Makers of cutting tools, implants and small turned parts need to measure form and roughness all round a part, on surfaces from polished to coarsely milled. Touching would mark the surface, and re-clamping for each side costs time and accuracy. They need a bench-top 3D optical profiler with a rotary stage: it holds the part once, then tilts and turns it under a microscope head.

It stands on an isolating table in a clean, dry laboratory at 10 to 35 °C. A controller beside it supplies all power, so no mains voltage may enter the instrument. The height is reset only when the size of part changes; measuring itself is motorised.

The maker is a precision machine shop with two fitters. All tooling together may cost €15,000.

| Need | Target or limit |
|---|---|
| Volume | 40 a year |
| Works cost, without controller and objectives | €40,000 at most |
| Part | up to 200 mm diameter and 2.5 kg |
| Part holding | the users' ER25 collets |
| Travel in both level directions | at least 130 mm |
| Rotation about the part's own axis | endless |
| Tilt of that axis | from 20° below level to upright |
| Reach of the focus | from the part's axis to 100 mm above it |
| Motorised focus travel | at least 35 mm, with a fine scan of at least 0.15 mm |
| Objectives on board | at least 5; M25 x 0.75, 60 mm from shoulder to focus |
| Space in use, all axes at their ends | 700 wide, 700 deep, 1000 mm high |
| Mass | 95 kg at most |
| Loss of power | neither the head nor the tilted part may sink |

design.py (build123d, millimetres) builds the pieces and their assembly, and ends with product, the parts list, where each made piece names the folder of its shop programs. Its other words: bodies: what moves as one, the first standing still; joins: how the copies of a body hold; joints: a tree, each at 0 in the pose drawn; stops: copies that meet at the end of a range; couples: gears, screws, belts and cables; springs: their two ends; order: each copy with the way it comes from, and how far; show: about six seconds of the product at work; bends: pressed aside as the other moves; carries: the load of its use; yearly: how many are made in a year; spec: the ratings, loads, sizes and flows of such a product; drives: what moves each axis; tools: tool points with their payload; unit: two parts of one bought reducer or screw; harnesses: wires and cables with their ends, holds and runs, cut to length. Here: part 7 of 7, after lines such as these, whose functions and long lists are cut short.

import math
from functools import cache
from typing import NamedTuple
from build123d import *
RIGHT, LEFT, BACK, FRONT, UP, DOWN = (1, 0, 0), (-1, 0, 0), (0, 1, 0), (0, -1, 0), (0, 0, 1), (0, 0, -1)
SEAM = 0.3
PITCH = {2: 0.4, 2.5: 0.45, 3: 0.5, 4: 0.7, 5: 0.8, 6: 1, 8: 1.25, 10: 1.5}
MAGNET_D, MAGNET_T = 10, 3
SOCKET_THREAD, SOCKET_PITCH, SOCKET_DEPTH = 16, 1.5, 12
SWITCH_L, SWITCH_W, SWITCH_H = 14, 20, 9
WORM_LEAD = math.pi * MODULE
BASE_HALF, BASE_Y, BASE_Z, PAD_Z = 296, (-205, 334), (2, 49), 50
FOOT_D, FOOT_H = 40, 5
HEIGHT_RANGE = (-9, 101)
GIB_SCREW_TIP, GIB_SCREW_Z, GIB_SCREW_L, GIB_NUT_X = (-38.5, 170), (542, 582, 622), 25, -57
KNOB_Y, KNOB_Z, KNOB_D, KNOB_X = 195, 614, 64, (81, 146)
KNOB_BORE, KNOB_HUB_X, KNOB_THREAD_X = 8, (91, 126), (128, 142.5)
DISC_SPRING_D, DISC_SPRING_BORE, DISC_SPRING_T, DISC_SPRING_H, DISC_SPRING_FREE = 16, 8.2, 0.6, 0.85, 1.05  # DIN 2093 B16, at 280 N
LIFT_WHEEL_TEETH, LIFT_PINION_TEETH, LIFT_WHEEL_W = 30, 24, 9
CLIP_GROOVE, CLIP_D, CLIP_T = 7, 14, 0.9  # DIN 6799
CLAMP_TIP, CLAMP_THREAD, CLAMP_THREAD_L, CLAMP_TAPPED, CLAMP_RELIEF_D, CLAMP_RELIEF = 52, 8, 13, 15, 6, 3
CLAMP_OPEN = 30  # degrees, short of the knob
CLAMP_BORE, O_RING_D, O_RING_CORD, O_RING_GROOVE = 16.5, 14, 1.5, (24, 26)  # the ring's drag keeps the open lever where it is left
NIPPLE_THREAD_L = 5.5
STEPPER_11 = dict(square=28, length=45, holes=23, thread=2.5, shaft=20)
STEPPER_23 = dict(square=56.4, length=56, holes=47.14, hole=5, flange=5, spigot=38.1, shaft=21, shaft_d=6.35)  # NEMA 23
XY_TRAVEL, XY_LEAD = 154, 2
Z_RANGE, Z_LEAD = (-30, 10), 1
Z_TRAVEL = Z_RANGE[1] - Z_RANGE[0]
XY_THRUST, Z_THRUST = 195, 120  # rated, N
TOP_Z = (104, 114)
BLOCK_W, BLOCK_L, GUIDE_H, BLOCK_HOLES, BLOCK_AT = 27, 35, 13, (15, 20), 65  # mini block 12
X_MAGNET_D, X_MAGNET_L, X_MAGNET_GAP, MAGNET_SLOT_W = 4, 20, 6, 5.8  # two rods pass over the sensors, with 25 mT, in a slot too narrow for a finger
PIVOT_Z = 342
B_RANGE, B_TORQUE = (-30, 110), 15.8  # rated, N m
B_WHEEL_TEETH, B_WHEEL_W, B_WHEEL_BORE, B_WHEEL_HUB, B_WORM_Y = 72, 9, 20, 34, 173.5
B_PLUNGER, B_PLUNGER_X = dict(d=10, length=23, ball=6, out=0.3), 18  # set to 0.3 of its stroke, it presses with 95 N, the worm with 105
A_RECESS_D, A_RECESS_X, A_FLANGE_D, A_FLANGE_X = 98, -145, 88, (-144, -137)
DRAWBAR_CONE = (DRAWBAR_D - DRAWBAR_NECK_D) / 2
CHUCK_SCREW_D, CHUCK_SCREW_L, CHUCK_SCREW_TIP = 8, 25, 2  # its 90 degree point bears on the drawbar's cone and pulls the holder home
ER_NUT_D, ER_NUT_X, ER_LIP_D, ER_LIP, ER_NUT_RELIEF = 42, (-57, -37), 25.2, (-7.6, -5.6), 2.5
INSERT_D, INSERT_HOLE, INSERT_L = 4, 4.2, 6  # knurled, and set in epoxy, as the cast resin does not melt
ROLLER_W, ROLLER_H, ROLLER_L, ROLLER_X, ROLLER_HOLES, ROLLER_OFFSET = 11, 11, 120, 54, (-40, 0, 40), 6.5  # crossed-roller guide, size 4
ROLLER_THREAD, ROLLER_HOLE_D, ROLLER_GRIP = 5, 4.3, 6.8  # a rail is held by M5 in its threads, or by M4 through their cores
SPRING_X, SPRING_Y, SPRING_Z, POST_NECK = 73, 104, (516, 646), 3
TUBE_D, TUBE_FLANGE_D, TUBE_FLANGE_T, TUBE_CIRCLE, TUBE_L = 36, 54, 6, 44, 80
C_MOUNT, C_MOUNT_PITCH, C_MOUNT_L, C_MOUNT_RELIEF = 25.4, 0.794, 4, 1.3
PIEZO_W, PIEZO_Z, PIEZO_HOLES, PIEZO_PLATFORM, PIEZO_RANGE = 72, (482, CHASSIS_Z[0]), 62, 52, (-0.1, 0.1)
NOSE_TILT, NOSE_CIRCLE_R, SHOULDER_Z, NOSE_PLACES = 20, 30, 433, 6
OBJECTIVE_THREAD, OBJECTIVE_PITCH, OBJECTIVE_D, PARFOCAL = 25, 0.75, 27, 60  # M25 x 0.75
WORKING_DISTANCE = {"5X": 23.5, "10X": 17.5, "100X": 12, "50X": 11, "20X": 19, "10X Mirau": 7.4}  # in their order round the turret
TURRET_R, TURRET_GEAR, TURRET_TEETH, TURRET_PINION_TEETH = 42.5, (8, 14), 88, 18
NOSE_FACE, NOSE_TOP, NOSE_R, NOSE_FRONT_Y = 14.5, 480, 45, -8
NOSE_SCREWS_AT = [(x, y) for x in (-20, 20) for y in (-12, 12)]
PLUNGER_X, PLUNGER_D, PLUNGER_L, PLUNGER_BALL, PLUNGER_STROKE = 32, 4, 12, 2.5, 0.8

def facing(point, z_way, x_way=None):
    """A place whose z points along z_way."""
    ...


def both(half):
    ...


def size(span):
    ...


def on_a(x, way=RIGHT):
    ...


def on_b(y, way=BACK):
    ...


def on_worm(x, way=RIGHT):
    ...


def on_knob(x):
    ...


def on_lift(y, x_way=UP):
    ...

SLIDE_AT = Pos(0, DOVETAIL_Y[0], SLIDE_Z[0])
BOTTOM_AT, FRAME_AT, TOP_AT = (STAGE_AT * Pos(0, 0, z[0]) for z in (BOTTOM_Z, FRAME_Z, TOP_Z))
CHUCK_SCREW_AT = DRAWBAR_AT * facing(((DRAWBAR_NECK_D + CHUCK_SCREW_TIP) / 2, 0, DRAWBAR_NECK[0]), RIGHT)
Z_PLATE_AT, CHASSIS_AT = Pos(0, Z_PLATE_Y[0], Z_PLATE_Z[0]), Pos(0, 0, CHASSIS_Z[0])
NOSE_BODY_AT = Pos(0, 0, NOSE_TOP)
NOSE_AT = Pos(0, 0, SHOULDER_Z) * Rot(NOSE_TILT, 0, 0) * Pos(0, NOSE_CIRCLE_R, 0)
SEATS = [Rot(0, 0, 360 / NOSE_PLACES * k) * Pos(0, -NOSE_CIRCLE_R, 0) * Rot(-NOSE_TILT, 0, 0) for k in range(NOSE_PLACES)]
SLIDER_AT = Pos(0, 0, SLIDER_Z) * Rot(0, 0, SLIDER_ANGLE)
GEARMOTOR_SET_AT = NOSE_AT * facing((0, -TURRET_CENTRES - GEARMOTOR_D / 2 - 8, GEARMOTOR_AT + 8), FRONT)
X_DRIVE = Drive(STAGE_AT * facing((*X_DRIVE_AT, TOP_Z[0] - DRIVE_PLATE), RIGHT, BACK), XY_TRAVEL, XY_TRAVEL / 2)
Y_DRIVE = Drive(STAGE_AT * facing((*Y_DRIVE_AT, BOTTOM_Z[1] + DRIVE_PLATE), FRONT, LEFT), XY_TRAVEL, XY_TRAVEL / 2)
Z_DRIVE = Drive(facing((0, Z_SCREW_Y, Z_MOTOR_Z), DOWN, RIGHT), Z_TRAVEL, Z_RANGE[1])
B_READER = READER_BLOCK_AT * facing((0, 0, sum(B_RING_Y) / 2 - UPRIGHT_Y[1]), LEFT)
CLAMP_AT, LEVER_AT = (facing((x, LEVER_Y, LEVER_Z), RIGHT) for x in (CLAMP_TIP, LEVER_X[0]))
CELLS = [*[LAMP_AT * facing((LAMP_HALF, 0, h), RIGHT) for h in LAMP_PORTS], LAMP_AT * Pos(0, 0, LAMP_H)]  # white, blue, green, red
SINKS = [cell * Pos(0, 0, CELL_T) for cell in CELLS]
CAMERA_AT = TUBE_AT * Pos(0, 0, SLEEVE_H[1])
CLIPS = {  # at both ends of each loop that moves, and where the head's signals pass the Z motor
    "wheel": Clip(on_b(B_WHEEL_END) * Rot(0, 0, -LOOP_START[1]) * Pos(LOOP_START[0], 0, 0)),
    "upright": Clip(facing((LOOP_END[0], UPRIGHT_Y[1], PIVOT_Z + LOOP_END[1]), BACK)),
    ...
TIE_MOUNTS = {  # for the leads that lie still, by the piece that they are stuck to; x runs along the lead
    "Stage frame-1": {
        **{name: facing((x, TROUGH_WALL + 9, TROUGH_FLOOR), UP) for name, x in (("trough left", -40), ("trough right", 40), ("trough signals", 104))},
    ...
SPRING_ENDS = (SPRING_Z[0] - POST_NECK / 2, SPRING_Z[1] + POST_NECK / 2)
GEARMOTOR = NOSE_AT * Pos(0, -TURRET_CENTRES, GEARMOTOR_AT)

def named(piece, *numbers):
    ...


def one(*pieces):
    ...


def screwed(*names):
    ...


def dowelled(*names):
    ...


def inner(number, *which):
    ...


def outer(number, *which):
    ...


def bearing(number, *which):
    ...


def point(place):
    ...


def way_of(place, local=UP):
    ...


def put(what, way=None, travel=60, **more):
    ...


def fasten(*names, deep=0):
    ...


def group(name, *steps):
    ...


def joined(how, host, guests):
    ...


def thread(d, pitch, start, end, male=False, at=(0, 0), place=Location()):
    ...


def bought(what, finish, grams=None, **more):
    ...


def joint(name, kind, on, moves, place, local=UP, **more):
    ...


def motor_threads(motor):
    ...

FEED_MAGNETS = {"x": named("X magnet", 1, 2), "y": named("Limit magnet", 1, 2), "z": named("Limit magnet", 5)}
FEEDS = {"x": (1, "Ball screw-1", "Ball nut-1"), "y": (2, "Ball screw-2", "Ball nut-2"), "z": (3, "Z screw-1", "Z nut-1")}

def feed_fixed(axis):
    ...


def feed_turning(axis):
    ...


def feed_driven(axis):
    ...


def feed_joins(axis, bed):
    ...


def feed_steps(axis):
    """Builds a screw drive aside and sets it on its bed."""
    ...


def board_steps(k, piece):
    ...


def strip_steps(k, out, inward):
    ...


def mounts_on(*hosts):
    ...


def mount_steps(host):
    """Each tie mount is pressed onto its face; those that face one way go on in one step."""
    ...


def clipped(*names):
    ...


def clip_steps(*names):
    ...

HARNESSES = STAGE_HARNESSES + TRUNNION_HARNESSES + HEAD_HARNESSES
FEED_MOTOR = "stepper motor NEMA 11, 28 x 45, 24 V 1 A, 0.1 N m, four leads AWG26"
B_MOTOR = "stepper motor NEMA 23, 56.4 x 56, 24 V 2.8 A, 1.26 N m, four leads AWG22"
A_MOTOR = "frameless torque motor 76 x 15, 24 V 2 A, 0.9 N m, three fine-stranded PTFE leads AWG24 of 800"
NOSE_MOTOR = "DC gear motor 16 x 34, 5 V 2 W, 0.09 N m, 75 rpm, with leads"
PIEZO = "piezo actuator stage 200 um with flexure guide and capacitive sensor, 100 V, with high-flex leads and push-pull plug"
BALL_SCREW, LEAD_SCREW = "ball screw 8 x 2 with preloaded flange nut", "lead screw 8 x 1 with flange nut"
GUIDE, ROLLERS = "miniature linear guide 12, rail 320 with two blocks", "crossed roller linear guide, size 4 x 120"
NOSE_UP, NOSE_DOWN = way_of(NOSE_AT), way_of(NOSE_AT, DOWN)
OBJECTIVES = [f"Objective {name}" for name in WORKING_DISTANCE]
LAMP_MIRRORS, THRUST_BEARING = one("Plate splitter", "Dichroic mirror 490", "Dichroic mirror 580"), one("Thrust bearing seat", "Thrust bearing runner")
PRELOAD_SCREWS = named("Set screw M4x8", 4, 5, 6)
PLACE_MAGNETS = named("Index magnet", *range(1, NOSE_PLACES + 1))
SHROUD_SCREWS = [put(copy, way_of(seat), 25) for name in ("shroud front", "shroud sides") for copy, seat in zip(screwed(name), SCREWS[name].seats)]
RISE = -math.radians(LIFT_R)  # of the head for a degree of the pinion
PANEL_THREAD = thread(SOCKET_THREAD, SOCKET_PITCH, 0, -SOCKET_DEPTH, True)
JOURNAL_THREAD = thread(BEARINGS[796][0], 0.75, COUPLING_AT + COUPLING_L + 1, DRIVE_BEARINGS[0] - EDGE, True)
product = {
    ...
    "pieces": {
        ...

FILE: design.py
        **{name: {"bought": standard} for name, standard in {
            "Foot": f"FOOT {FOOT_D}x{FOOT_H}", "Gib screw": f"ISO4026 M5x{GIB_SCREW_L}", "Gib nut": "ISO4032 M5", "Set screw M5x20": "ISO4026 M5x20", "Set screw M4x8": "ISO4026 M4x8",
            "Nut M6": "ISO4035 M6x0.75", "Nut M8": "ISO4035 M8x1", "Insert": f"INSERT M3x{INSERT_L}", "Limit magnet": f"MAGNET {MAGNET_D}x{MAGNET_T}",
            "Clamp O-ring": f"ORING {O_RING_D}x{O_RING_CORD}", "X magnet": f"MAGNET {X_MAGNET_D}x{X_MAGNET_L}", "Index magnet": "MAGNET 4x2", "Knob nut": f"ISO7040 M{KNOB_BORE}", "Lift clip": f"DIN6799 {CLIP_GROOVE}"}.items()},
        "Grease nipple": bought("grease nipple DIN 71412 A, M6", "zinc steel", 3, threads=[thread(6, 1, 0, -NIPPLE_THREAD_L, True)]),
        "Socket nut": bought("panel nut M16 x 1.5", "chrome", 3, threads=[thread(SOCKET_THREAD, SOCKET_PITCH, 0, 3)]),
        "Tie mount": bought("self-adhesive cable tie mount 12.5 x 12.5, for ties 2.5 wide, nylon", "black plastic", material="PA6"),
        "Earth washer": bought("serrated lock washer DIN 6798 A 3.2", "stainless steel"),
        "Cable bush": bought("push-in cable bush for a hole of 8, nylon", "black plastic", 1, material="PA6"),
        "Switch screw": bought("flat knurled screw M3 x 8, head 12", "blackened steel", threads=[thread(3, 0.5, 0, -8, True)]),
        "Bush": bought("sintered bronze bush 8 x 12 x 10", "bronze", 4),
        "Lift bush": bought("sintered bronze bush 10 x 14 x 10", "bronze", 5),
        "Clip post": bought("spacer 3.2 x 6 x 16", "brass", 3),
        **{clip.piece: bought(f"screw-on cable clamp for {clip.d}, nylon", "black plastic", material="PA6") for clip in CLIPS.values()},
        "Spacer": bought("spacer 3.2 x 6 x 5", "brass", 1),
        "Preload ring 6": bought("ground spacer ring 6 x 8.5 x 3", "steel"),
        "Preload ring 8": bought("ground spacer ring 8 x 12 x 3", "steel"),
        "Chuck screw": bought("set screw with cone point, ISO 4027 M8 x 25", "blackened steel", threads=[thread(CHUCK_SCREW_D, PITCH[CHUCK_SCREW_D], CHUCK_SCREW_L, DRAWBAR_CONE, True)]),
        "Ball plunger": bought("spring plunger with ball, M4 x 12, 6 to 12 N", "stainless steel", 1, threads=[thread(PLUNGER_D, PITCH[PLUNGER_D], PLUNGER_L, 0, True)]),
        "Worm plunger": bought("spring plunger with ball, M10 x 23, stroke 2, 66 to 100 N, with locking patch", "stainless steel", 9, threads=[thread(B_PLUNGER["d"], PITCH[B_PLUNGER["d"]], B_PLUNGER["length"], 0, True)]),
        "Light pipe": bought("panel light pipe 3 x 57", "clear", material="PC"),
        "Lift key": bought("parallel key 3 x 3 x 12", "steel"),
        "Key": bought("parallel key 6 x 6 x 20", "steel"),
        "A locknut": bought("locknut KM5, M25 x 1.5", "steel", 25, threads=[thread(25, 1.5, 0, 7)]),
        "B locknut": bought("locknut KM4, M20 x 1", "steel", 19, threads=[thread(20, 1, 0, 6)]),
        "Clamp lever": bought("clamping lever 52, bore 6 with cross hole", "chrome", 40),
        "Guide rail": bought(GUIDE, "steel", 205),
        "Guide block": bought(GUIDE, "steel", 34, threads=[thread(3, 0.5, GUIDE_H, GUIDE_H - 4, at=(x, y)) for x in both(BLOCK_HOLES[0] / 2) for y in both(BLOCK_HOLES[1] / 2)]),
        "Fixed roller rail": bought(ROLLERS, "steel", 105),
        "Moving roller rail": bought(ROLLERS, "steel", 100, threads=[thread(ROLLER_THREAD, PITCH[ROLLER_THREAD], *both(ROLLER_H / 2), place=facing((-ROLLER_OFFSET, -SEAM, z), BACK)) for z in ROLLER_HOLES]),
        "Feed motor case": bought(FEED_MOTOR, "blackened steel", 135, threads=motor_threads(STEPPER_11)),
        "Feed motor shaft": bought(FEED_MOTOR, "steel", 9),
        "B motor case": bought(B_MOTOR, "blackened steel", 680),
        "B motor shaft": bought(B_MOTOR, "steel", 20),
        "A stator": bought(A_MOTOR, "copper", 270),
        "A rotor": bought(A_MOTOR, "steel", 130),
        "Gearmotor case": bought(NOSE_MOTOR, "steel", 30),
        "Gearmotor shaft": bought(NOSE_MOTOR, "steel", 1),
        "Piezo case": bought(PIEZO, "aluminium", 190),
        "Piezo platform": bought(PIEZO, "aluminium", 130, threads=[thread(4, 0.7, NOSE_TOP - PIEZO_Z[1], NOSE_TOP - PIEZO_Z[1] + 7.4, at=at) for at in NOSE_SCREWS_AT]),
        "Coupling": bought("bellows clamp coupling 16 x 20, bores 5", "aluminium", 9),
        "B coupling": bought("bellows clamp coupling 20 x 24, bores 6 and 6.35, 1.5 N m", "aluminium", 16),
        "Ball screw": bought(BALL_SCREW, "steel", 75, threads=[JOURNAL_THREAD]),
        "Ball nut": bought(BALL_SCREW, "steel", 20),
        "Z screw": bought(LEAD_SCREW, "steel", 32, threads=[JOURNAL_THREAD]),
        "Z nut": bought(LEAD_SCREW, "bronze", 20),
        "Stage scale": bought("linear scale tape 8 x 166", "gold", 3),
        "Z scale": bought("linear scale tape 8 x 70", "gold", 1),
        "A encoder disc": bought("encoder disc 60 on hub, bore 25", "steel", 35),
        "B encoder ring": bought("encoder ring 50 x 34 x 8", "steel", 60),
        "Read head": bought("optical encoder read head 5 V, with a screened five-core lead 2.4 across (high-flex on A)", "black plastic", 8),
        "Stage switch": bought("Hall limit sensor 5 V in a slide block, with three leads", "aluminium", 10, threads=[thread(3, 0.5, 0, -SWITCH_H)]),
        "Limit switch": bought("Hall limit sensor 5 V, with three leads", "black plastic", 4),
        "Index sensor": bought("linear Hall sensor 4 x 10, 5 V, with three leads", "steel", 1),
        "Socket": bought("circular panel connector M16, 24 poles with solder cups, 24 V 3 A, each with its own key coding", "chrome", 18, threads=[PANEL_THREAD]),
        "Motor socket": bought("circular power socket M16, 8 poles with solder cups, 150 V 5 A, each with its own key coding", "blackened steel", 18, threads=[PANEL_THREAD]),
        "Camera socket": bought("USB-C panel socket M16, feed-through with a socket on each side, 5 V 3 A", "chrome", 18, threads=[PANEL_THREAD]),
        "Sensor socket": bought("push-pull panel socket M16, feed-through with a 250 V coaxial contact for a piezo and two triaxial ones for its capacitive sensor", "chrome", 18, threads=[PANEL_THREAD]),
        "Video socket": bought("mini HDMI panel socket M16, feed-through with a socket on each side", "chrome", 18, threads=[PANEL_THREAD]),
        "Spring post": bought("spring anchor post M4 x 24", "steel", 5, threads=[thread(4, 0.7, 0, -8, True)]),
        "Balance spring": bought("tension spring 1.2 x 15 x 58 with hooks, 0.31 N/mm", "steel", 11, material="spring steel"),
        "Disc spring": bought(f"disc spring DIN 2093 B16, {DISC_SPRING_D} x {DISC_SPRING_BORE} x {DISC_SPRING_T}, free {DISC_SPRING_FREE}", "blackened steel", material="spring steel"),
        "Collet": bought("ER25 collet, 10", "steel", 65),
        "Sample": bought("turned part under test, shank 10", "stainless steel", 45, prop=True),
        "Splitter cube": bought("beam splitter cube 25, 50:50", "clear", 39, material="glass"),
        "Polarising cube": bought("polarising beam splitter cube 25", "clear", 55, material="glass"),
        "Projection lens": bought("achromatic lens 25, f 40", "clear", 11, material="glass"),
        "Tube lens": bought("achromatic lens 25, f 100", "clear", 11, material="glass"),
        "Collimator": bought("condenser lens 25, f 150", "clear", 11, material="glass"),
        "Collector lens": bought("aspheric condenser lens 18, f 15", "clear", 3, material="glass"),
        "Plate splitter": bought("neutral plate beam splitter 32 x 24 x 2, reflects 30%, for the white LED", "clear", 4, material="glass"),
        "Dichroic mirror 490": bought("long-pass dichroic mirror 32 x 24 x 2, edge 490 nm, for the blue LED", "clear", 4, material="glass"),
        "Dichroic mirror 580": bought("long-pass dichroic mirror 32 x 24 x 2, edge 580 nm, for the green LED", "clear", 4, material="glass"),
        "Microdisplay": bought("ferroelectric LCoS microdisplay with integrated controller, on a carrier with video receiver, 5 V, with five leads and a mini HDMI lead", "black plastic", 8),
        "Camera": bought("monochrome camera 2448 x 2048, C-mount, USB-C, trigger input on JST GH 4, M3 fixing hole, 5 V 3 W", "blackened steel", 80,
                         threads=[thread(C_MOUNT, C_MOUNT_PITCH, 0, 6), thread(3, PITCH[3], 0, -7, place=CAMERA_AT.inverse() * CLIPS["camera"].level(0))]),
        "LED module": bought("power LED with lens on metal-core board 18, with two PTFE leads, 3 V 2 W (1 white, 2 blue 460 nm, 3 green 530 nm, 4 red 630 nm)", "white plastic", 3),
        **{name: bought(f"microscope {name.lower()}, M25 x 0.75, parfocal 60, working distance {distance}", "chrome", 110, threads=[thread(OBJECTIVE_THREAD, OBJECTIVE_PITCH, 0, 4.5, True)])
           for name, distance in zip(OBJECTIVES, WORKING_DISTANCE.values())},
    },
    "bodies": {
        "stand": one("Base", "Arch", "Slide block", "Bottom plate"),
        "saddle": [*one("Stage frame", "Socket"), "Motor socket-3", *feed_fixed("x"), *feed_fixed("y"), *named("Switch strip", 1, 2), *named("Bay cover", 1, 2), "Drive cover-1", *mounts_on("Stage frame-1"),
                   "Stage board-1", *named("Spacer", 13, 14, 15, 16), *screwed("x rails", "y rails", "strip 1", "strip 2", "bay covers", "drive cover", "stage board"),
                   *[copy for piece in ("Guide rail", "Stage switch", "Switch screw") for copy in named(piece, 1, 2, 3, 4)]],
        "y screw": feed_turning("y"),
        "x screw": feed_turning("x"),

        "table": [*one("Top plate", "Stage scale", "Trunnion plate", "Front support", "Support inset", "Upright", "Drive housing", "Worm bracket", "B motor plate", "B motor case", "Trunnion board", "Light pipe"),
                  *feed_driven("x"), *named("Guide block", 1, 2, 3, 4), *named("Spacer", 1, 2, 3, 4), "Socket-2", "Motor socket-1", "Read head-5", "Limit switch-3", *mounts_on("Upright-1"),
                  *outer(7805, 3, 4), *outer(6805, 1), *outer(708, 1, 2), *outer(698, 1), *one("Outer spacer", "Bearing retainer", "Worm keeper", "Worm plunger", "Reader block"), *named("Socket nut", 1, 2),
                  *clipped("upright"), "Earth washer-1", *dowelled("trunnion", "support", "upright", "b cheeks"), *screwed("reader block", "trunnion earth"),
                  *screwed("b retainer", "b cheeks", "worm keeper", "x blocks", "trunnion", "support", "upright", "worm bracket", "b motor", "housing", "b reader", "b switch", "trunnion board")],
        "b worm": [*one("B worm", "B motor shaft", "Nut M8", "Preload ring 8", "B coupling"), *inner(708, 1, 2), *inner(698, 1)],
        "cradle": [*one("Cradle beam", "Front arm", "Rear arm", "Idler shaft", "B shaft", "Key", "B wheel", "B encoder ring", "B locknut", "Labyrinth ring", "A stator", "Motor cap", "Way cover", "Cable bush"),
                   "Read head-4", "Inner spacer-1", "Outer spacer-2", "Bearing retainer-2", *named("Limit magnet", 3, 4), *dowelled("b stop", "b shaft", "front arm", "rear arm"),
                   *inner(7805, 3, 4), *inner(6805, 1), *outer(7805, 1, 2), *clipped("wheel"), *mounts_on("Motor cap-1"),
                   *screwed("front arm small", "front arm big", "front pivot", "rear arm small", "rear arm big", "rear pivot", "a retainer", "a cap", "a reader")],
        "spindle": [*one("Spindle", "A rotor", "A encoder disc", "A locknut", "Chuck", "Chuck screw", "Drawbar", "Collet holder", "Collet", "Collet nut", "Sample"),
                    "Inner spacer-2", *dowelled("holder"), *inner(7805, 1, 2), *screwed("chuck")],
        "head": [*one("Back plate", "Slide carriage", "Rack", "Head floor", "Head cover", "Left panel", "Right panel", "Head board", "Balance spring"), *dowelled("height stop", "head"), "Spring post-2",
                 *feed_fixed("z"), *named("Fixed roller rail", 1, 2), *named("Limit switch", 1, 2), "Socket-3", "Motor socket-2", *one("Camera socket", "Sensor socket", "Video socket"),
                 *named("Insert", 1, 2, 3, 4, 5), *named("Spacer", 5, 6, 7, 8), *PRELOAD_SCREWS,
                 "Cable bracket-1", "Earth washer-2", *mounts_on("Back plate-1"), *clipped("signals", "link fixed", "camera fixed", "piezo fixed", "video fixed"),
                 *screwed("rack", "head", "floor", "panels below", "panels behind", "cover below", "cover behind", "fixed rollers", "z switches", "head board", "cable bracket", "head earth")],
        "lift pinion": one("Lift pinion", "Lift wheel", "Lift key", "Lift clip"),
        "knob": [*one("Knob worm", "Knob", "Knob cap", "Knob nut", "Thrust bearing runner"), *named("Clutch plate", 1, 2), *named("Disc spring", 1, 2)],  # one body until the clutch slips
        "lever": [*one("Clamp screw", "Clamp lever", "Clamp O-ring"), *dowelled("lever")],
        "z screw": feed_turning("z"),
        "optics": [*one("Z carriage", "Z scale", "Spring post", "Optical chassis", "Splitter cube", "Polarising cube", "Projection lens", "Tube lens", "Collimator", "Microdisplay", "Camera tube",
                        "Focus sleeve", "Lens barrel", "Light trap", "Camera", "Lamp housing", "Lamp cover", "LED board", "Piezo case"),
                   *named("Cube seat", 1, 2), *named("Lens ring", 1, 2), *named("Set screw M4x8", 2, 3), "Set screw M5x20-1",
                   *mounts_on("Z carriage-1", "Optical chassis-1", "Camera-1", "Lamp cover-1"), *clipped("link", "camera", "piezo", "video"),
                   *feed_driven("z"), *named("Moving roller rail", 1, 2), *LAMP_MIRRORS, *[copy for piece in ("Collector cell", "Collector lens", "Heat sink", "LED module") for copy in named(piece, 1, 2, 3, 4)],
                   *named("Spacer", 9, 10, 11, 12), *screwed("moving rollers", "chassis", "cube seats", "trap", "display", "tube", "lamp", "lamp cover", "sinks", "piezo", "led board")],
        "nosepiece": [*one("Piezo platform", "Nosepiece body", "Shroud", "Prism slider", "Ball plunger", "Turret stud", "Gearmotor case", "Set screw M4x8", "Detent blade", "Bearing spacer", "Index sensor"), *inner(798, 1, 2),
                      *screwed("nosepiece", "blade", "shroud front", "shroud sides")],
        "turret": [*one("Turret", *OBJECTIVES), *PLACE_MAGNETS, *outer(798, 1, 2)],
        "turret pinion": one("Turret pinion", "Gearmotor shaft"),
    },
    # Bearings, bushes and the cable bush are drawn at their nominal sizes; on a journal or in a reamed hole their own tolerance or barbs give the press
    "joins": [
        *joined("glue", "Base-1", named("Foot", 1, 2, 3, 4)), *joined("press", "Base-1", dowelled("soles", "stage")), *joined("press", "Arch-1", dowelled("slide")),
        *joined("press", "Slide block-1", one("Lift bush", "Bush", "Wheel cover")), *joined("press", "Slide carriage-1", dowelled("height stop", "head")),
        *joined("press", "Clamp screw-1", dowelled("lever")), *joined("press", "Clamp lever-1", dowelled("lever")),
        ["Knob cap-1", "Knob-1", "glue"], *[join for host in TIE_MOUNTS for join in joined("glue", host, mounts_on(host))],
        *joined("press", "Top plate-1", dowelled("trunnion")), *joined("press", "Front support-1", dowelled("support")), *joined("press", "Upright-1", dowelled("upright")),
        *feed_joins("x", "Stage frame-1"), *feed_joins("y", "Stage frame-1"), *feed_joins("z", "Back plate-1"),
        *joined("glue", "Top plate-1", ["Stage scale-1", *FEED_MAGNETS["x"]]), *joined("glue", "Bottom plate-1", ["Stage scale-2", *FEED_MAGNETS["y"]]),
        ["Support inset-1", "Front support-1", "glue"], *joined("press", "Idler shaft-1", inner(6805, 1)),
        *joined("press", "Upright-1", outer(7805, 3, 4)), *joined("press", "B shaft-1", [*inner(7805, 3, 4), "Cable bush-1"]), ["Way cover-1", "Rear arm-1", "glue"], *joined("press", "Rear arm-1", dowelled("b stop", "b shaft")),
        *joined("glue", "B wheel-1", ["B encoder ring-1", "Limit magnet-3", "Limit magnet-4"]), ["Light pipe-1", "Drive housing-1", "glue"], *joined("press", "Worm bracket-1", dowelled("b cheeks")),
        *joined("press", "Worm bracket-1", outer(708, 1, 2)), *joined("press", "B worm-1", inner(708, 1, 2) + inner(698, 1)), *joined("clamp", "B coupling-1", one("B worm", "B motor shaft")),
        *joined("press", "Cradle beam-1", [*outer(7805, 1, 2), "Labyrinth ring-1", *dowelled("front arm", "rear arm")]), ["A stator-1", "Cradle beam-1", "glue"],
        *joined("press", "Spindle-1", inner(7805, 1, 2)), ["A rotor-1", "Spindle-1", "glue"], *joined("press", "Chuck-1", dowelled("holder")),
        ["Collet-1", "Collet nut-1", "snap"], ["Collet-1", "Sample-1", "clamp"],  # the nut and the taper close the collet's slits, not a screw
        *joined("glue", "Head cover-1", named("Insert", 1, 2, 3, 4, 5)), *joined("glue", "Z carriage-1", ["Z scale-1", *FEED_MAGNETS["z"]]),
        ["Splitter cube-1", "Cube seat-1", "glue"], ["Polarising cube-1", "Cube seat-2", "glue"],
        *joined("glue", "Lamp housing-1", ["Collimator-1", *LAMP_MIRRORS]),
        *[[f"{guest}-{k}", f"{host}-{k}", "glue"] for guest, host in (("LED module", "Heat sink"), ("Collector lens", "Collector cell")) for k in (1, 2, 3, 4)],
        *joined("press", "Turret-1", outer(798, 1, 2)), *joined("glue", "Turret-1", PLACE_MAGNETS), ["Index sensor-1", "Nosepiece body-1", "glue"], ["Turret pinion-1", "Gearmotor shaft-1", "glue"],
        ["Prism slider-1", "Ball plunger-1", "snap"],  # a ball detent, from which the blank pulls out by hand
        *[[f"Nut M6-{k}", screw, "glue"] for k, screw, _ in FEEDS.values()], ["Nut M8-1", "B worm-1", "glue"], ["B locknut-1", "B shaft-1", "glue"], ["A locknut-1", "Spindle-1", "glue"],
        ["Drawbar-1", "Collet holder-1", "glue"], ["Turret stud-1", "Nosepiece body-1", "glue"], *joined("glue", "Back plate-1", PRELOAD_SCREWS),
    ],
    "joints": [
        joint("y axis", "slide", "stand", "saddle", FRAME_AT, BACK, range=both(XY_TRAVEL / 2)),
        joint("y screw", "hinge", "saddle", "y screw", Y_DRIVE.place),
        joint("x axis", "slide", "saddle", "table", TOP_AT, RIGHT, range=both(XY_TRAVEL / 2)),
        joint("x screw", "hinge", "saddle", "x screw", X_DRIVE.place),
        # With X centred and the head as drawn, the drum meets the head at -26 degrees. No catch prevents it: the controller runs X left first
        joint("b axis", "hinge", "table", "cradle", on_b(0, FRONT), range=B_RANGE, after={"x axis": -25}),
        joint("b worm", "hinge", "table", "b worm", on_worm(0)),
        joint("a axis", "hinge", "cradle", "spindle", on_a(A_FLANGE_X[0])),
        joint("clamp", "screw", "stand", "lever", CLAMP_AT, range=[0, CLAMP_OPEN], pitch=PITCH[CLAMP_THREAD], holds_by=one("Clamp O-ring", "Slide block")),  # from the shoe to the stop screw
        joint("knob", "hinge", "stand", "knob", on_knob(0), range=[LIFT_WHEEL_TEETH * end / RISE for end in HEIGHT_RANGE[::-1]], after={"clamp": CLAMP_OPEN}),
        joint("lift pinion", "hinge", "stand", "lift pinion", on_lift(KNOB_Y), DOWN),
        joint("height", "slide", "stand", "head", SLIDE_AT, range=HEIGHT_RANGE),
        joint("z axis", "slide", "head", "optics", Z_PLATE_AT, range=Z_RANGE),
        joint("z screw", "hinge", "head", "z screw", Z_DRIVE.place),
        joint("piezo", "slide", "optics", "nosepiece", NOSE_BODY_AT, range=PIEZO_RANGE),
        joint("turret", "hinge", "nosepiece", "turret", NOSE_AT),
        joint("turret pinion", "hinge", "nosepiece", "turret pinion", GEARMOTOR),
    ],
    "stops": [
        *[{"joint": "x axis", "at": end, "between": ["Nut bracket-1", pin]} for end, pin in zip(both(XY_TRAVEL / 2), dowelled("x stops"))],
        *[{"joint": "y axis", "at": end, "between": ["Nut bracket-2", pin]} for end, pin in zip(both(XY_TRAVEL / 2), dowelled("y stops"))],
        *[{"joint": "z axis", "at": end, "between": ["Nut bracket-3", pin]} for end, pin in zip(Z_RANGE, dowelled("z stops")[::-1])],
        *[{"joint": "b axis", "at": end, "between": [*dowelled("b stop"), "Upright-1"]} for end in B_RANGE],
        *[{"joint": "height", "at": end, "between": [*dowelled("height stop"), "Slide block-1"]} for end in HEIGHT_RANGE],
        *[{"joint": "piezo", "at": end, "between": one("Piezo platform", "Piezo case")} for end in PIEZO_RANGE],  # its voltage ends the stroke
        {"joint": "clamp", "at": CLAMP_OPEN, "between": ["Clamp screw-1", *screwed("clamp stop")]},
    ],
    "couples": [
        *[{"follows": f"{axis} screw", "drive": f"{axis} axis", "ratio": 360 / lead, "between": FEEDS[axis][1:], "unit": True} for axis, lead in zip(FEEDS, (-XY_LEAD, -XY_LEAD, Z_LEAD))],
        {"follows": "b worm", "drive": "b axis", "ratio": -B_WHEEL_TEETH, "between": one("B worm", "B wheel")},
        {"follows": "turret pinion", "drive": "turret", "ratio": -TURRET_TEETH / TURRET_PINION_TEETH, "between": one("Turret pinion", "Turret")},
        {"follows": "lift pinion", "drive": "knob", "ratio": 1 / LIFT_WHEEL_TEETH, "between": one("Lift wheel", "Knob worm")},
        {"follows": "height", "drive": "lift pinion", "ratio": RISE, "between": one("Rack", "Lift pinion")},
    ],
    "bends": [one("Detent blade", "Turret")],
    "springs": [{"copy": "Balance spring-1", "from": ["optics", [SPRING_X, SPRING_Y, SPRING_ENDS[0]]], "to": ["head", [SPRING_X, SPRING_Y, SPRING_ENDS[1]]]}],
    # Steppers are rated at 0.7 of their holding torque; efficiency of ball screws 0.9, of the lead screw 0.28, of the worm 0.25 (friction 0.17).
    # The level cradle with its work asks 9.6 N m: 0.6 N m at the sprung worm, or 0.8 at a friction of 0.24, of the motor's 0.88.
    "drives": [
        {"joint": "x axis", "by": ["Feed motor case-1", "Feed motor shaft-1"], "rated": XY_THRUST, "peak": 280, "speed": 30, "brake": False},
        {"joint": "y axis", "by": ["Feed motor case-2", "Feed motor shaft-2"], "rated": XY_THRUST, "peak": 280, "speed": 30, "brake": False},
        {"joint": "z axis", "by": ["Feed motor case-3", "Feed motor shaft-3"], "rated": Z_THRUST, "peak": 175, "speed": 10, "brake": False},
        {"joint": "b axis", "by": one("B motor case", "B motor shaft"), "rated": B_TORQUE, "peak": 22.6, "speed": 30, "brake": False},
        {"joint": "a axis", "by": one("A stator", "A rotor"), "rated": 0.9, "peak": 2.7, "speed": 180, "brake": False},
        {"joint": "piezo", "by": one("Piezo case", "Piezo platform"), "rated": 50, "peak": 100, "speed": 2, "brake": False},
        {"joint": "turret", "by": one("Gearmotor case", "Gearmotor shaft"), "rated": 0.4, "peak": 0.8, "speed": 90, "brake": False},
    ],
    "carries": [{"on": ["Collet holder-1"], "newtons": 30}],
    "tools": [{"on": "Collet-1", "at": [ER_NUT_X[1], 0, PIVOT_Z], "payload_kg": 3}, {"on": "Objective 5X-1", "at": [0, 0, SHOULDER_Z - PARFOCAL + WORKING_DISTANCE["5X"]], "payload_kg": 0}],
    # The controller stands apart and feeds all through nine sockets:
    # Motor socket-3: X and Y steppers, 1 A. Socket-1: stage board, 5 V 0.3 A, for two read heads and four limits.
    # Motor socket-1: B stepper 2.8 A, A motor 2 A, frame earth. Socket-2: trunnion board, 24 V 0.1 A, for two read heads and a limit.
    # Motor socket-2: Z stepper 1 A, frame earth. Socket-3: head board, 24 V 0.35 A, for a read head, two limits and the LED board,
    # which serves four LEDs, microdisplay, camera trigger, nosepiece motor and index.
    # Camera socket-1: data and 5 V 0.6 A. Sensor socket-1: piezo, 100 V, and its sensor. Video socket-1: the microdisplay's pattern.
    "harnesses": HARNESSES,
    "order": [
        put("Base-1"), put(named("Foot", 1, 2, 3, 4), DOWN), put(dowelled("soles", "stage"), UP), put("Arch-1", UP), *fasten("soles"),
        *[put(copy, path=[[0, 0, 38], [x, 0, 0]]) for copy, x in zip(screwed("soles top"), (150, -150))],

        group("carriage", put("Slide carriage-1"), put("Rack-1", BACK), *fasten("rack")),
        group("clamp unit", put("Clamp screw-1"), put("Clamp O-ring-1", RIGHT)),
        group("height slide", put("Slide block-1"), put("Lift bush-1", BACK), put("Bush-1", RIGHT, 120), put(THRUST_BEARING, RIGHT, 120),
              put("Lift pinion-1", FRONT, 70), put("Lift key-1", path=[[0, 0, 3], [0, 30, 0]]), put("Lift wheel-1", BACK, 30), put("Lift clip-1", path=[[0, 0, -10.6], [0, 30, 0]]), put("Wheel cover-1", BACK),
              put("Knob worm-1", RIGHT, 110, lead=WORM_LEAD, at=point(on_knob(0))), put("Knob bush-1", RIGHT, 120), *fasten("knob bush"), put("Grease nipple-1", UP),
              put("@clamp unit", RIGHT, 45), *fasten("clamp stop"), put("Clamp shoe-1", path=[[-14, 0, 0], [0, -40, 0]]),
              put("Clamp lever-1", RIGHT, 20), put(dowelled("lever"), FRONT, 30),
              *[put(copy, RIGHT, 65) for copy in ("Clutch plate-1", "Knob-1", "Clutch plate-2", "Disc spring-1", "Disc spring-2", "Knob nut-1", "Knob cap-1")]),
        put(dowelled("slide"), FRONT), put("@height slide", FRONT), *fasten("slide"), put("@carriage", UP, 190), put("Gib-1", UP, 200),
        put(named("Gib screw", 1, 2, 3), LEFT), put(named("Gib nut", 1, 2, 3), LEFT), put(dowelled("height stop", "head"), FRONT),

        group("stage", put("Stage frame-1"), *mount_steps("Stage frame-1"),
              put([*named("Guide rail", 1, 2), *named("Guide block", 1, 2, 3, 4)], UP), put([*named("Guide rail", 3, 4), *named("Guide block", 5, 6, 7, 8)], DOWN), *fasten("x rails", "y rails"),
              *feed_steps("x"), *feed_steps("y"), *strip_steps(1, FRONT, BACK), *strip_steps(2, RIGHT, LEFT), put(["Socket-1", "Motor socket-3"], BACK), *board_steps(3, "Stage board"),
              put(named("Bay cover", 1, 2), DOWN), put("Drive cover-1", UP), *fasten("bay covers", "drive cover"),
              group("top", put("Top plate-1"), put(["Stage scale-1", *FEED_MAGNETS["x"]], DOWN)), put("@top", UP), *fasten("x blocks", "x plate"),
              group("bottom", put("Bottom plate-1"), put(["Stage scale-2", *FEED_MAGNETS["y"]], UP)), put("@bottom", DOWN), *fasten("y blocks", "y plate")),
        put("@stage", UP), *fasten("stage", deep=TOP_Z[1] - PAD_Z),

        group("cap", put("Motor cap-1"), *mount_steps("Motor cap-1"), put("Read head-4", RIGHT), *fasten("a reader")),
        group("chuck unit", put("Chuck-1"), put(dowelled("holder"), RIGHT)),
        group("cradle unit", put("Cradle beam-1"), put(bearing(7805, 1), LEFT), put(["Outer spacer-2", "Inner spacer-2"], LEFT), put(bearing(7805, 2), LEFT),
              put("Bearing retainer-2", LEFT), *fasten("a retainer"), put("Labyrinth ring-1", RIGHT), put("Spindle-1", RIGHT),
              *[put(copy, LEFT) for copy in (*one("A stator", "A rotor", "A encoder disc", "A locknut"), "@cap")], *fasten("a cap"),
              put("@chuck unit", RIGHT), *fasten("chuck"),
              put(dowelled("front arm"), FRONT), put("Front arm-1", FRONT), *fasten("front arm small", "front arm big"), put("Idler shaft-1", FRONT), *fasten("front pivot"), put(bearing(6805, 1), FRONT),
              put(dowelled("rear arm"), BACK), put("Rear arm-1", BACK), *fasten("rear arm small", "rear arm big"), put(dowelled("b stop", "b shaft"), BACK), put("B shaft-1", BACK), *fasten("rear pivot", deep=60),
              put(one("Way cover", "Cable bush"), BACK)),
        group("wheel", put("B wheel-1"), put(named("Limit magnet", 3, 4), FRONT), put("B encoder ring-1", FRONT)),
        group("worm", put("B worm-1"), put(bearing(698, 1), LEFT), put(bearing(708, 1), RIGHT), put(bearing(708, 2), RIGHT), put("Preload ring 8-1", RIGHT), put("Nut M8-1", RIGHT)),
        group("b reader unit", put("Reader block-1"), put("Read head-5", way_of(B_READER)), *fasten("b reader")),
        group("worm unit", put("Worm bracket-1"), put("@worm", RIGHT, 120), put("Worm keeper-1", RIGHT), *fasten("worm keeper"),
              put("B coupling-1", RIGHT), put(dowelled("b cheeks"), RIGHT), put("B motor plate-1", RIGHT), *fasten("b cheeks"),
              put(one("B motor case", "B motor shaft"), RIGHT), *fasten("b motor", deep=STEPPER_23["length"])),
        group("support", put("Front support-1"), put("Support inset-1", FRONT)),
        group("housing", put("Drive housing-1"), put(["Socket-2", "Light pipe-1"], BACK), put("Socket nut-1", FRONT), put("Motor socket-1", RIGHT), put("Socket nut-2", LEFT, 20)),
        group("trunnion", put("Upright-1"), put(bearing(7805, 3), BACK), put(one("Outer spacer", "Inner spacer"), BACK), put(bearing(7805, 4), BACK), put("Bearing retainer-1", BACK), *fasten("b retainer"),
              put("@b reader unit", BACK), put("Limit switch-3", BACK), *mount_steps("Upright-1"), *fasten("reader block", "b switch"),
              put("@cradle unit", FRONT, 80), put("Key-1", path=[[0, 0, 4], [0, 40, 0]]), put("@wheel", BACK), put("B locknut-1", BACK),
              put("@worm unit", path=[[0, 0, -4], [0, 70, 0]]), *fasten("worm bracket"), put("Worm plunger-1", DOWN, 30),
              *clip_steps("wheel", "upright"), put("Earth washer-1", BACK), *fasten("trunnion earth"),
              *board_steps(0, "Trunnion board"), put("@housing", BACK), *fasten("housing"),
              put("@support", FRONT), put(dowelled("support", "upright"), DOWN), put("Trunnion plate-1", DOWN), *fasten("support", "upright")),
        put(dowelled("trunnion"), UP), put("@trunnion", UP, 30), *fasten("trunnion"),

        group("nosepiece unit", put("Nosepiece body-1"), put(one("Gearmotor case", "Gearmotor shaft"), NOSE_UP), put("Set screw M4x8-1", way_of(GEARMOTOR_SET_AT)),
              put("Turret pinion-1", NOSE_DOWN), put("Index sensor-1", NOSE_UP), put("Detent blade-1", NOSE_DOWN), *fasten("blade"), put("Ball plunger-1", UP)),
        group("turret unit", put("Turret-1"), put(bearing(798, 1), NOSE_DOWN), put("Bearing spacer-1", NOSE_UP), put(bearing(798, 2), NOSE_UP), put(PLACE_MAGNETS, NOSE_UP)),
        group("camera unit", put("Camera tube-1"), put("Tube lens-1", DOWN), put("Lens ring-1", DOWN), put("Focus sleeve-1", UP),
              put("Set screw M4x8-2", RIGHT), put("Set screw M4x8-3", FRONT)),
        group("projector", put("Lens barrel-1"), put("Projection lens-1", FRONT), put("Lens ring-2", FRONT)),
        *[group(f"cube {k}", put(f"Cube seat-{k}"), put(cube, LEFT)) for k, cube in enumerate(one("Splitter cube", "Polarising cube"), 1)],
        group("lamp unit", put("Lamp housing-1"), put("Collimator-1", DOWN), put(LAMP_MIRRORS, FRONT), put("Lamp cover-1", FRONT), *fasten("lamp cover"), *mount_steps("Lamp cover-1")),
        *[group(f"LED {k}", put(f"Heat sink-{k}"), put(f"LED module-{k}", way_of(sink, DOWN))) for k, sink in enumerate(SINKS, 1)],
        *[group(f"collector {k}", put(f"Collector cell-{k}"), put(f"Collector lens-{k}", way_of(cell, DOWN))) for k, cell in enumerate(CELLS, 1)],
        group("optics unit", put("Optical chassis-1"), put("@projector", FRONT, 80), put("Set screw M5x20-1", LEFT), put("Light trap-1", FRONT), *fasten("trap"), put("Microdisplay-1", BACK), *fasten("display"),
              put("@camera unit", UP), *fasten("tube", deep=TUBE_L), put("Camera-1", UP), *mount_steps("Camera-1"), *mount_steps("Optical chassis-1"),
              put(one("Piezo case", "Piezo platform"), DOWN), *fasten("piezo"), put("@nosepiece unit", DOWN), *fasten("nosepiece"),
              put("@turret unit", NOSE_DOWN), put("Turret stud-1", NOSE_DOWN), put("Shroud-1", DOWN, 100), *SHROUD_SCREWS, put("Prism slider-1", way_of(SLIDER_AT, RIGHT), 90),
              put("Z carriage-1", BACK), *fasten("chassis"), put("Z scale-1", BACK), put(FEED_MAGNETS["z"], BACK), put("Spring post-1", RIGHT), *mount_steps("Z carriage-1")),
        group("cover", put("Head cover-1"), put(named("Insert", 1, 2, 3), DOWN), put(named("Insert", 4, 5), BACK)),
        group("head unit", put("Back plate-1"), *feed_steps("z"), put([*named("Fixed roller rail", 1, 2), *named("Moving roller rail", 1, 2)], FRONT), *fasten("fixed rollers"),
              put([*named("Limit switch", 1, 2), "Spring post-2"], FRONT), *fasten("z switches"), *mount_steps("Back plate-1"), *board_steps(1, "Head board"),
              put(["Socket-3", "Motor socket-2", *one("Camera socket", "Sensor socket", "Video socket")], BACK), put("Earth washer-2", FRONT), *fasten("head earth"),
              put("@optics unit", FRONT), *fasten("moving rollers"), put(PRELOAD_SCREWS, RIGHT),
              put(screwed("z plate"), path=[[0, -30, 0], [0, 0, 150]]), put("Balance spring-1", RIGHT), put("@lamp unit", UP), *fasten("lamp"),
              *[put(what, way_of(sink)) for k, sink in enumerate(SINKS) for what in (f"@collector {k + 1}", f"@LED {k + 1}", screwed("sinks")[2 * k:2 * k + 2])], *board_steps(2, "LED board"),
              put("@cube 1", RIGHT), put("@cube 2", RIGHT), *fasten("cube seats"), put("Cable bracket-1", RIGHT), *fasten("cable bracket"),
              *clip_steps("signals", "link", "link fixed", "video", "video fixed", "piezo", "piezo fixed", "camera", "camera fixed"),
              put("Head floor-1", DOWN, 80), *fasten("floor"), put("Left panel-1", LEFT), put("Right panel-1", RIGHT), *fasten("panels below", "panels behind"),
              put("@cover", UP, 340), *fasten("cover below", "cover behind"),
              *[put(copy, way_of(NOSE_AT * seat, DOWN), 100) for copy, seat in zip(one(*OBJECTIVES), SEATS)]),
        put("@head unit", FRONT), *fasten("head"),

        group("collet unit", put("Collet nut-1"), put("Collet-1", LEFT)),
        group("holder", put("Collet holder-1"), put("Drawbar-1", LEFT), put("@collet unit", RIGHT), put("Sample-1", RIGHT)),
        put("@holder", RIGHT, 35), put("Chuck screw-1", way_of(CHUCK_SCREW_AT), 35),
    ],
    "show": [
        {"move": {"turret": -60, "z axis": -25}, "seconds": 0.8},
        {"move": {"a axis": 180, "piezo": 0.1}, "seconds": 0.8},
        {"move": {"b axis": 90, "z axis": -28, "piezo": -0.1}, "seconds": 1.3},
        {"move": {"x axis": 60, "y axis": -50, "z axis": 5, "a axis": 360, "clamp": CLAMP_OPEN}, "seconds": 1},
        {"move": {"x axis": -50, "y axis": 50, "turret": 0, "knob": -3600}, "seconds": 1.2},
        {"move": {"x axis": 0, "y axis": 0, "z axis": 0, "b axis": 0, "piezo": 0, "knob": 0}, "seconds": 1.3},
        {"move": {"clamp": 0}, "seconds": 0.3},
    ],
    "spec": {
        "size": [635, 548, 802],
        "grams": 83000,
        "volts": 24,
        "watts": 110,
        "work": [
            *[{"drive": axis, "by": "motor", "out": axis, "travel": XY_TRAVEL, "newtons": 30, "rated": XY_THRUST} for axis in ("x axis", "y axis")],
            {"drive": "z axis", "by": "motor", "out": "z axis", "travel": Z_TRAVEL, "newtons": 50, "rated": Z_THRUST},
            {"drive": "b axis", "by": "motor", "out": "b axis", "travel": size(B_RANGE), "newtons": 9600, "rated": 1000 * B_TORQUE},
            {"drive": "knob", "by": "hand", "out": "height", "travel": size(HEIGHT_RANGE), "newtons": 115},
        ],
        "loads": [{"on": "Collet holder-1", "newtons": 30}],
        "mates": [["Collet holder-1", "ER25 chuck"], ["Collet nut-1", "ER25 nut"], ["B motor plate-1", "NEMA 23 mount"]],
    },
}
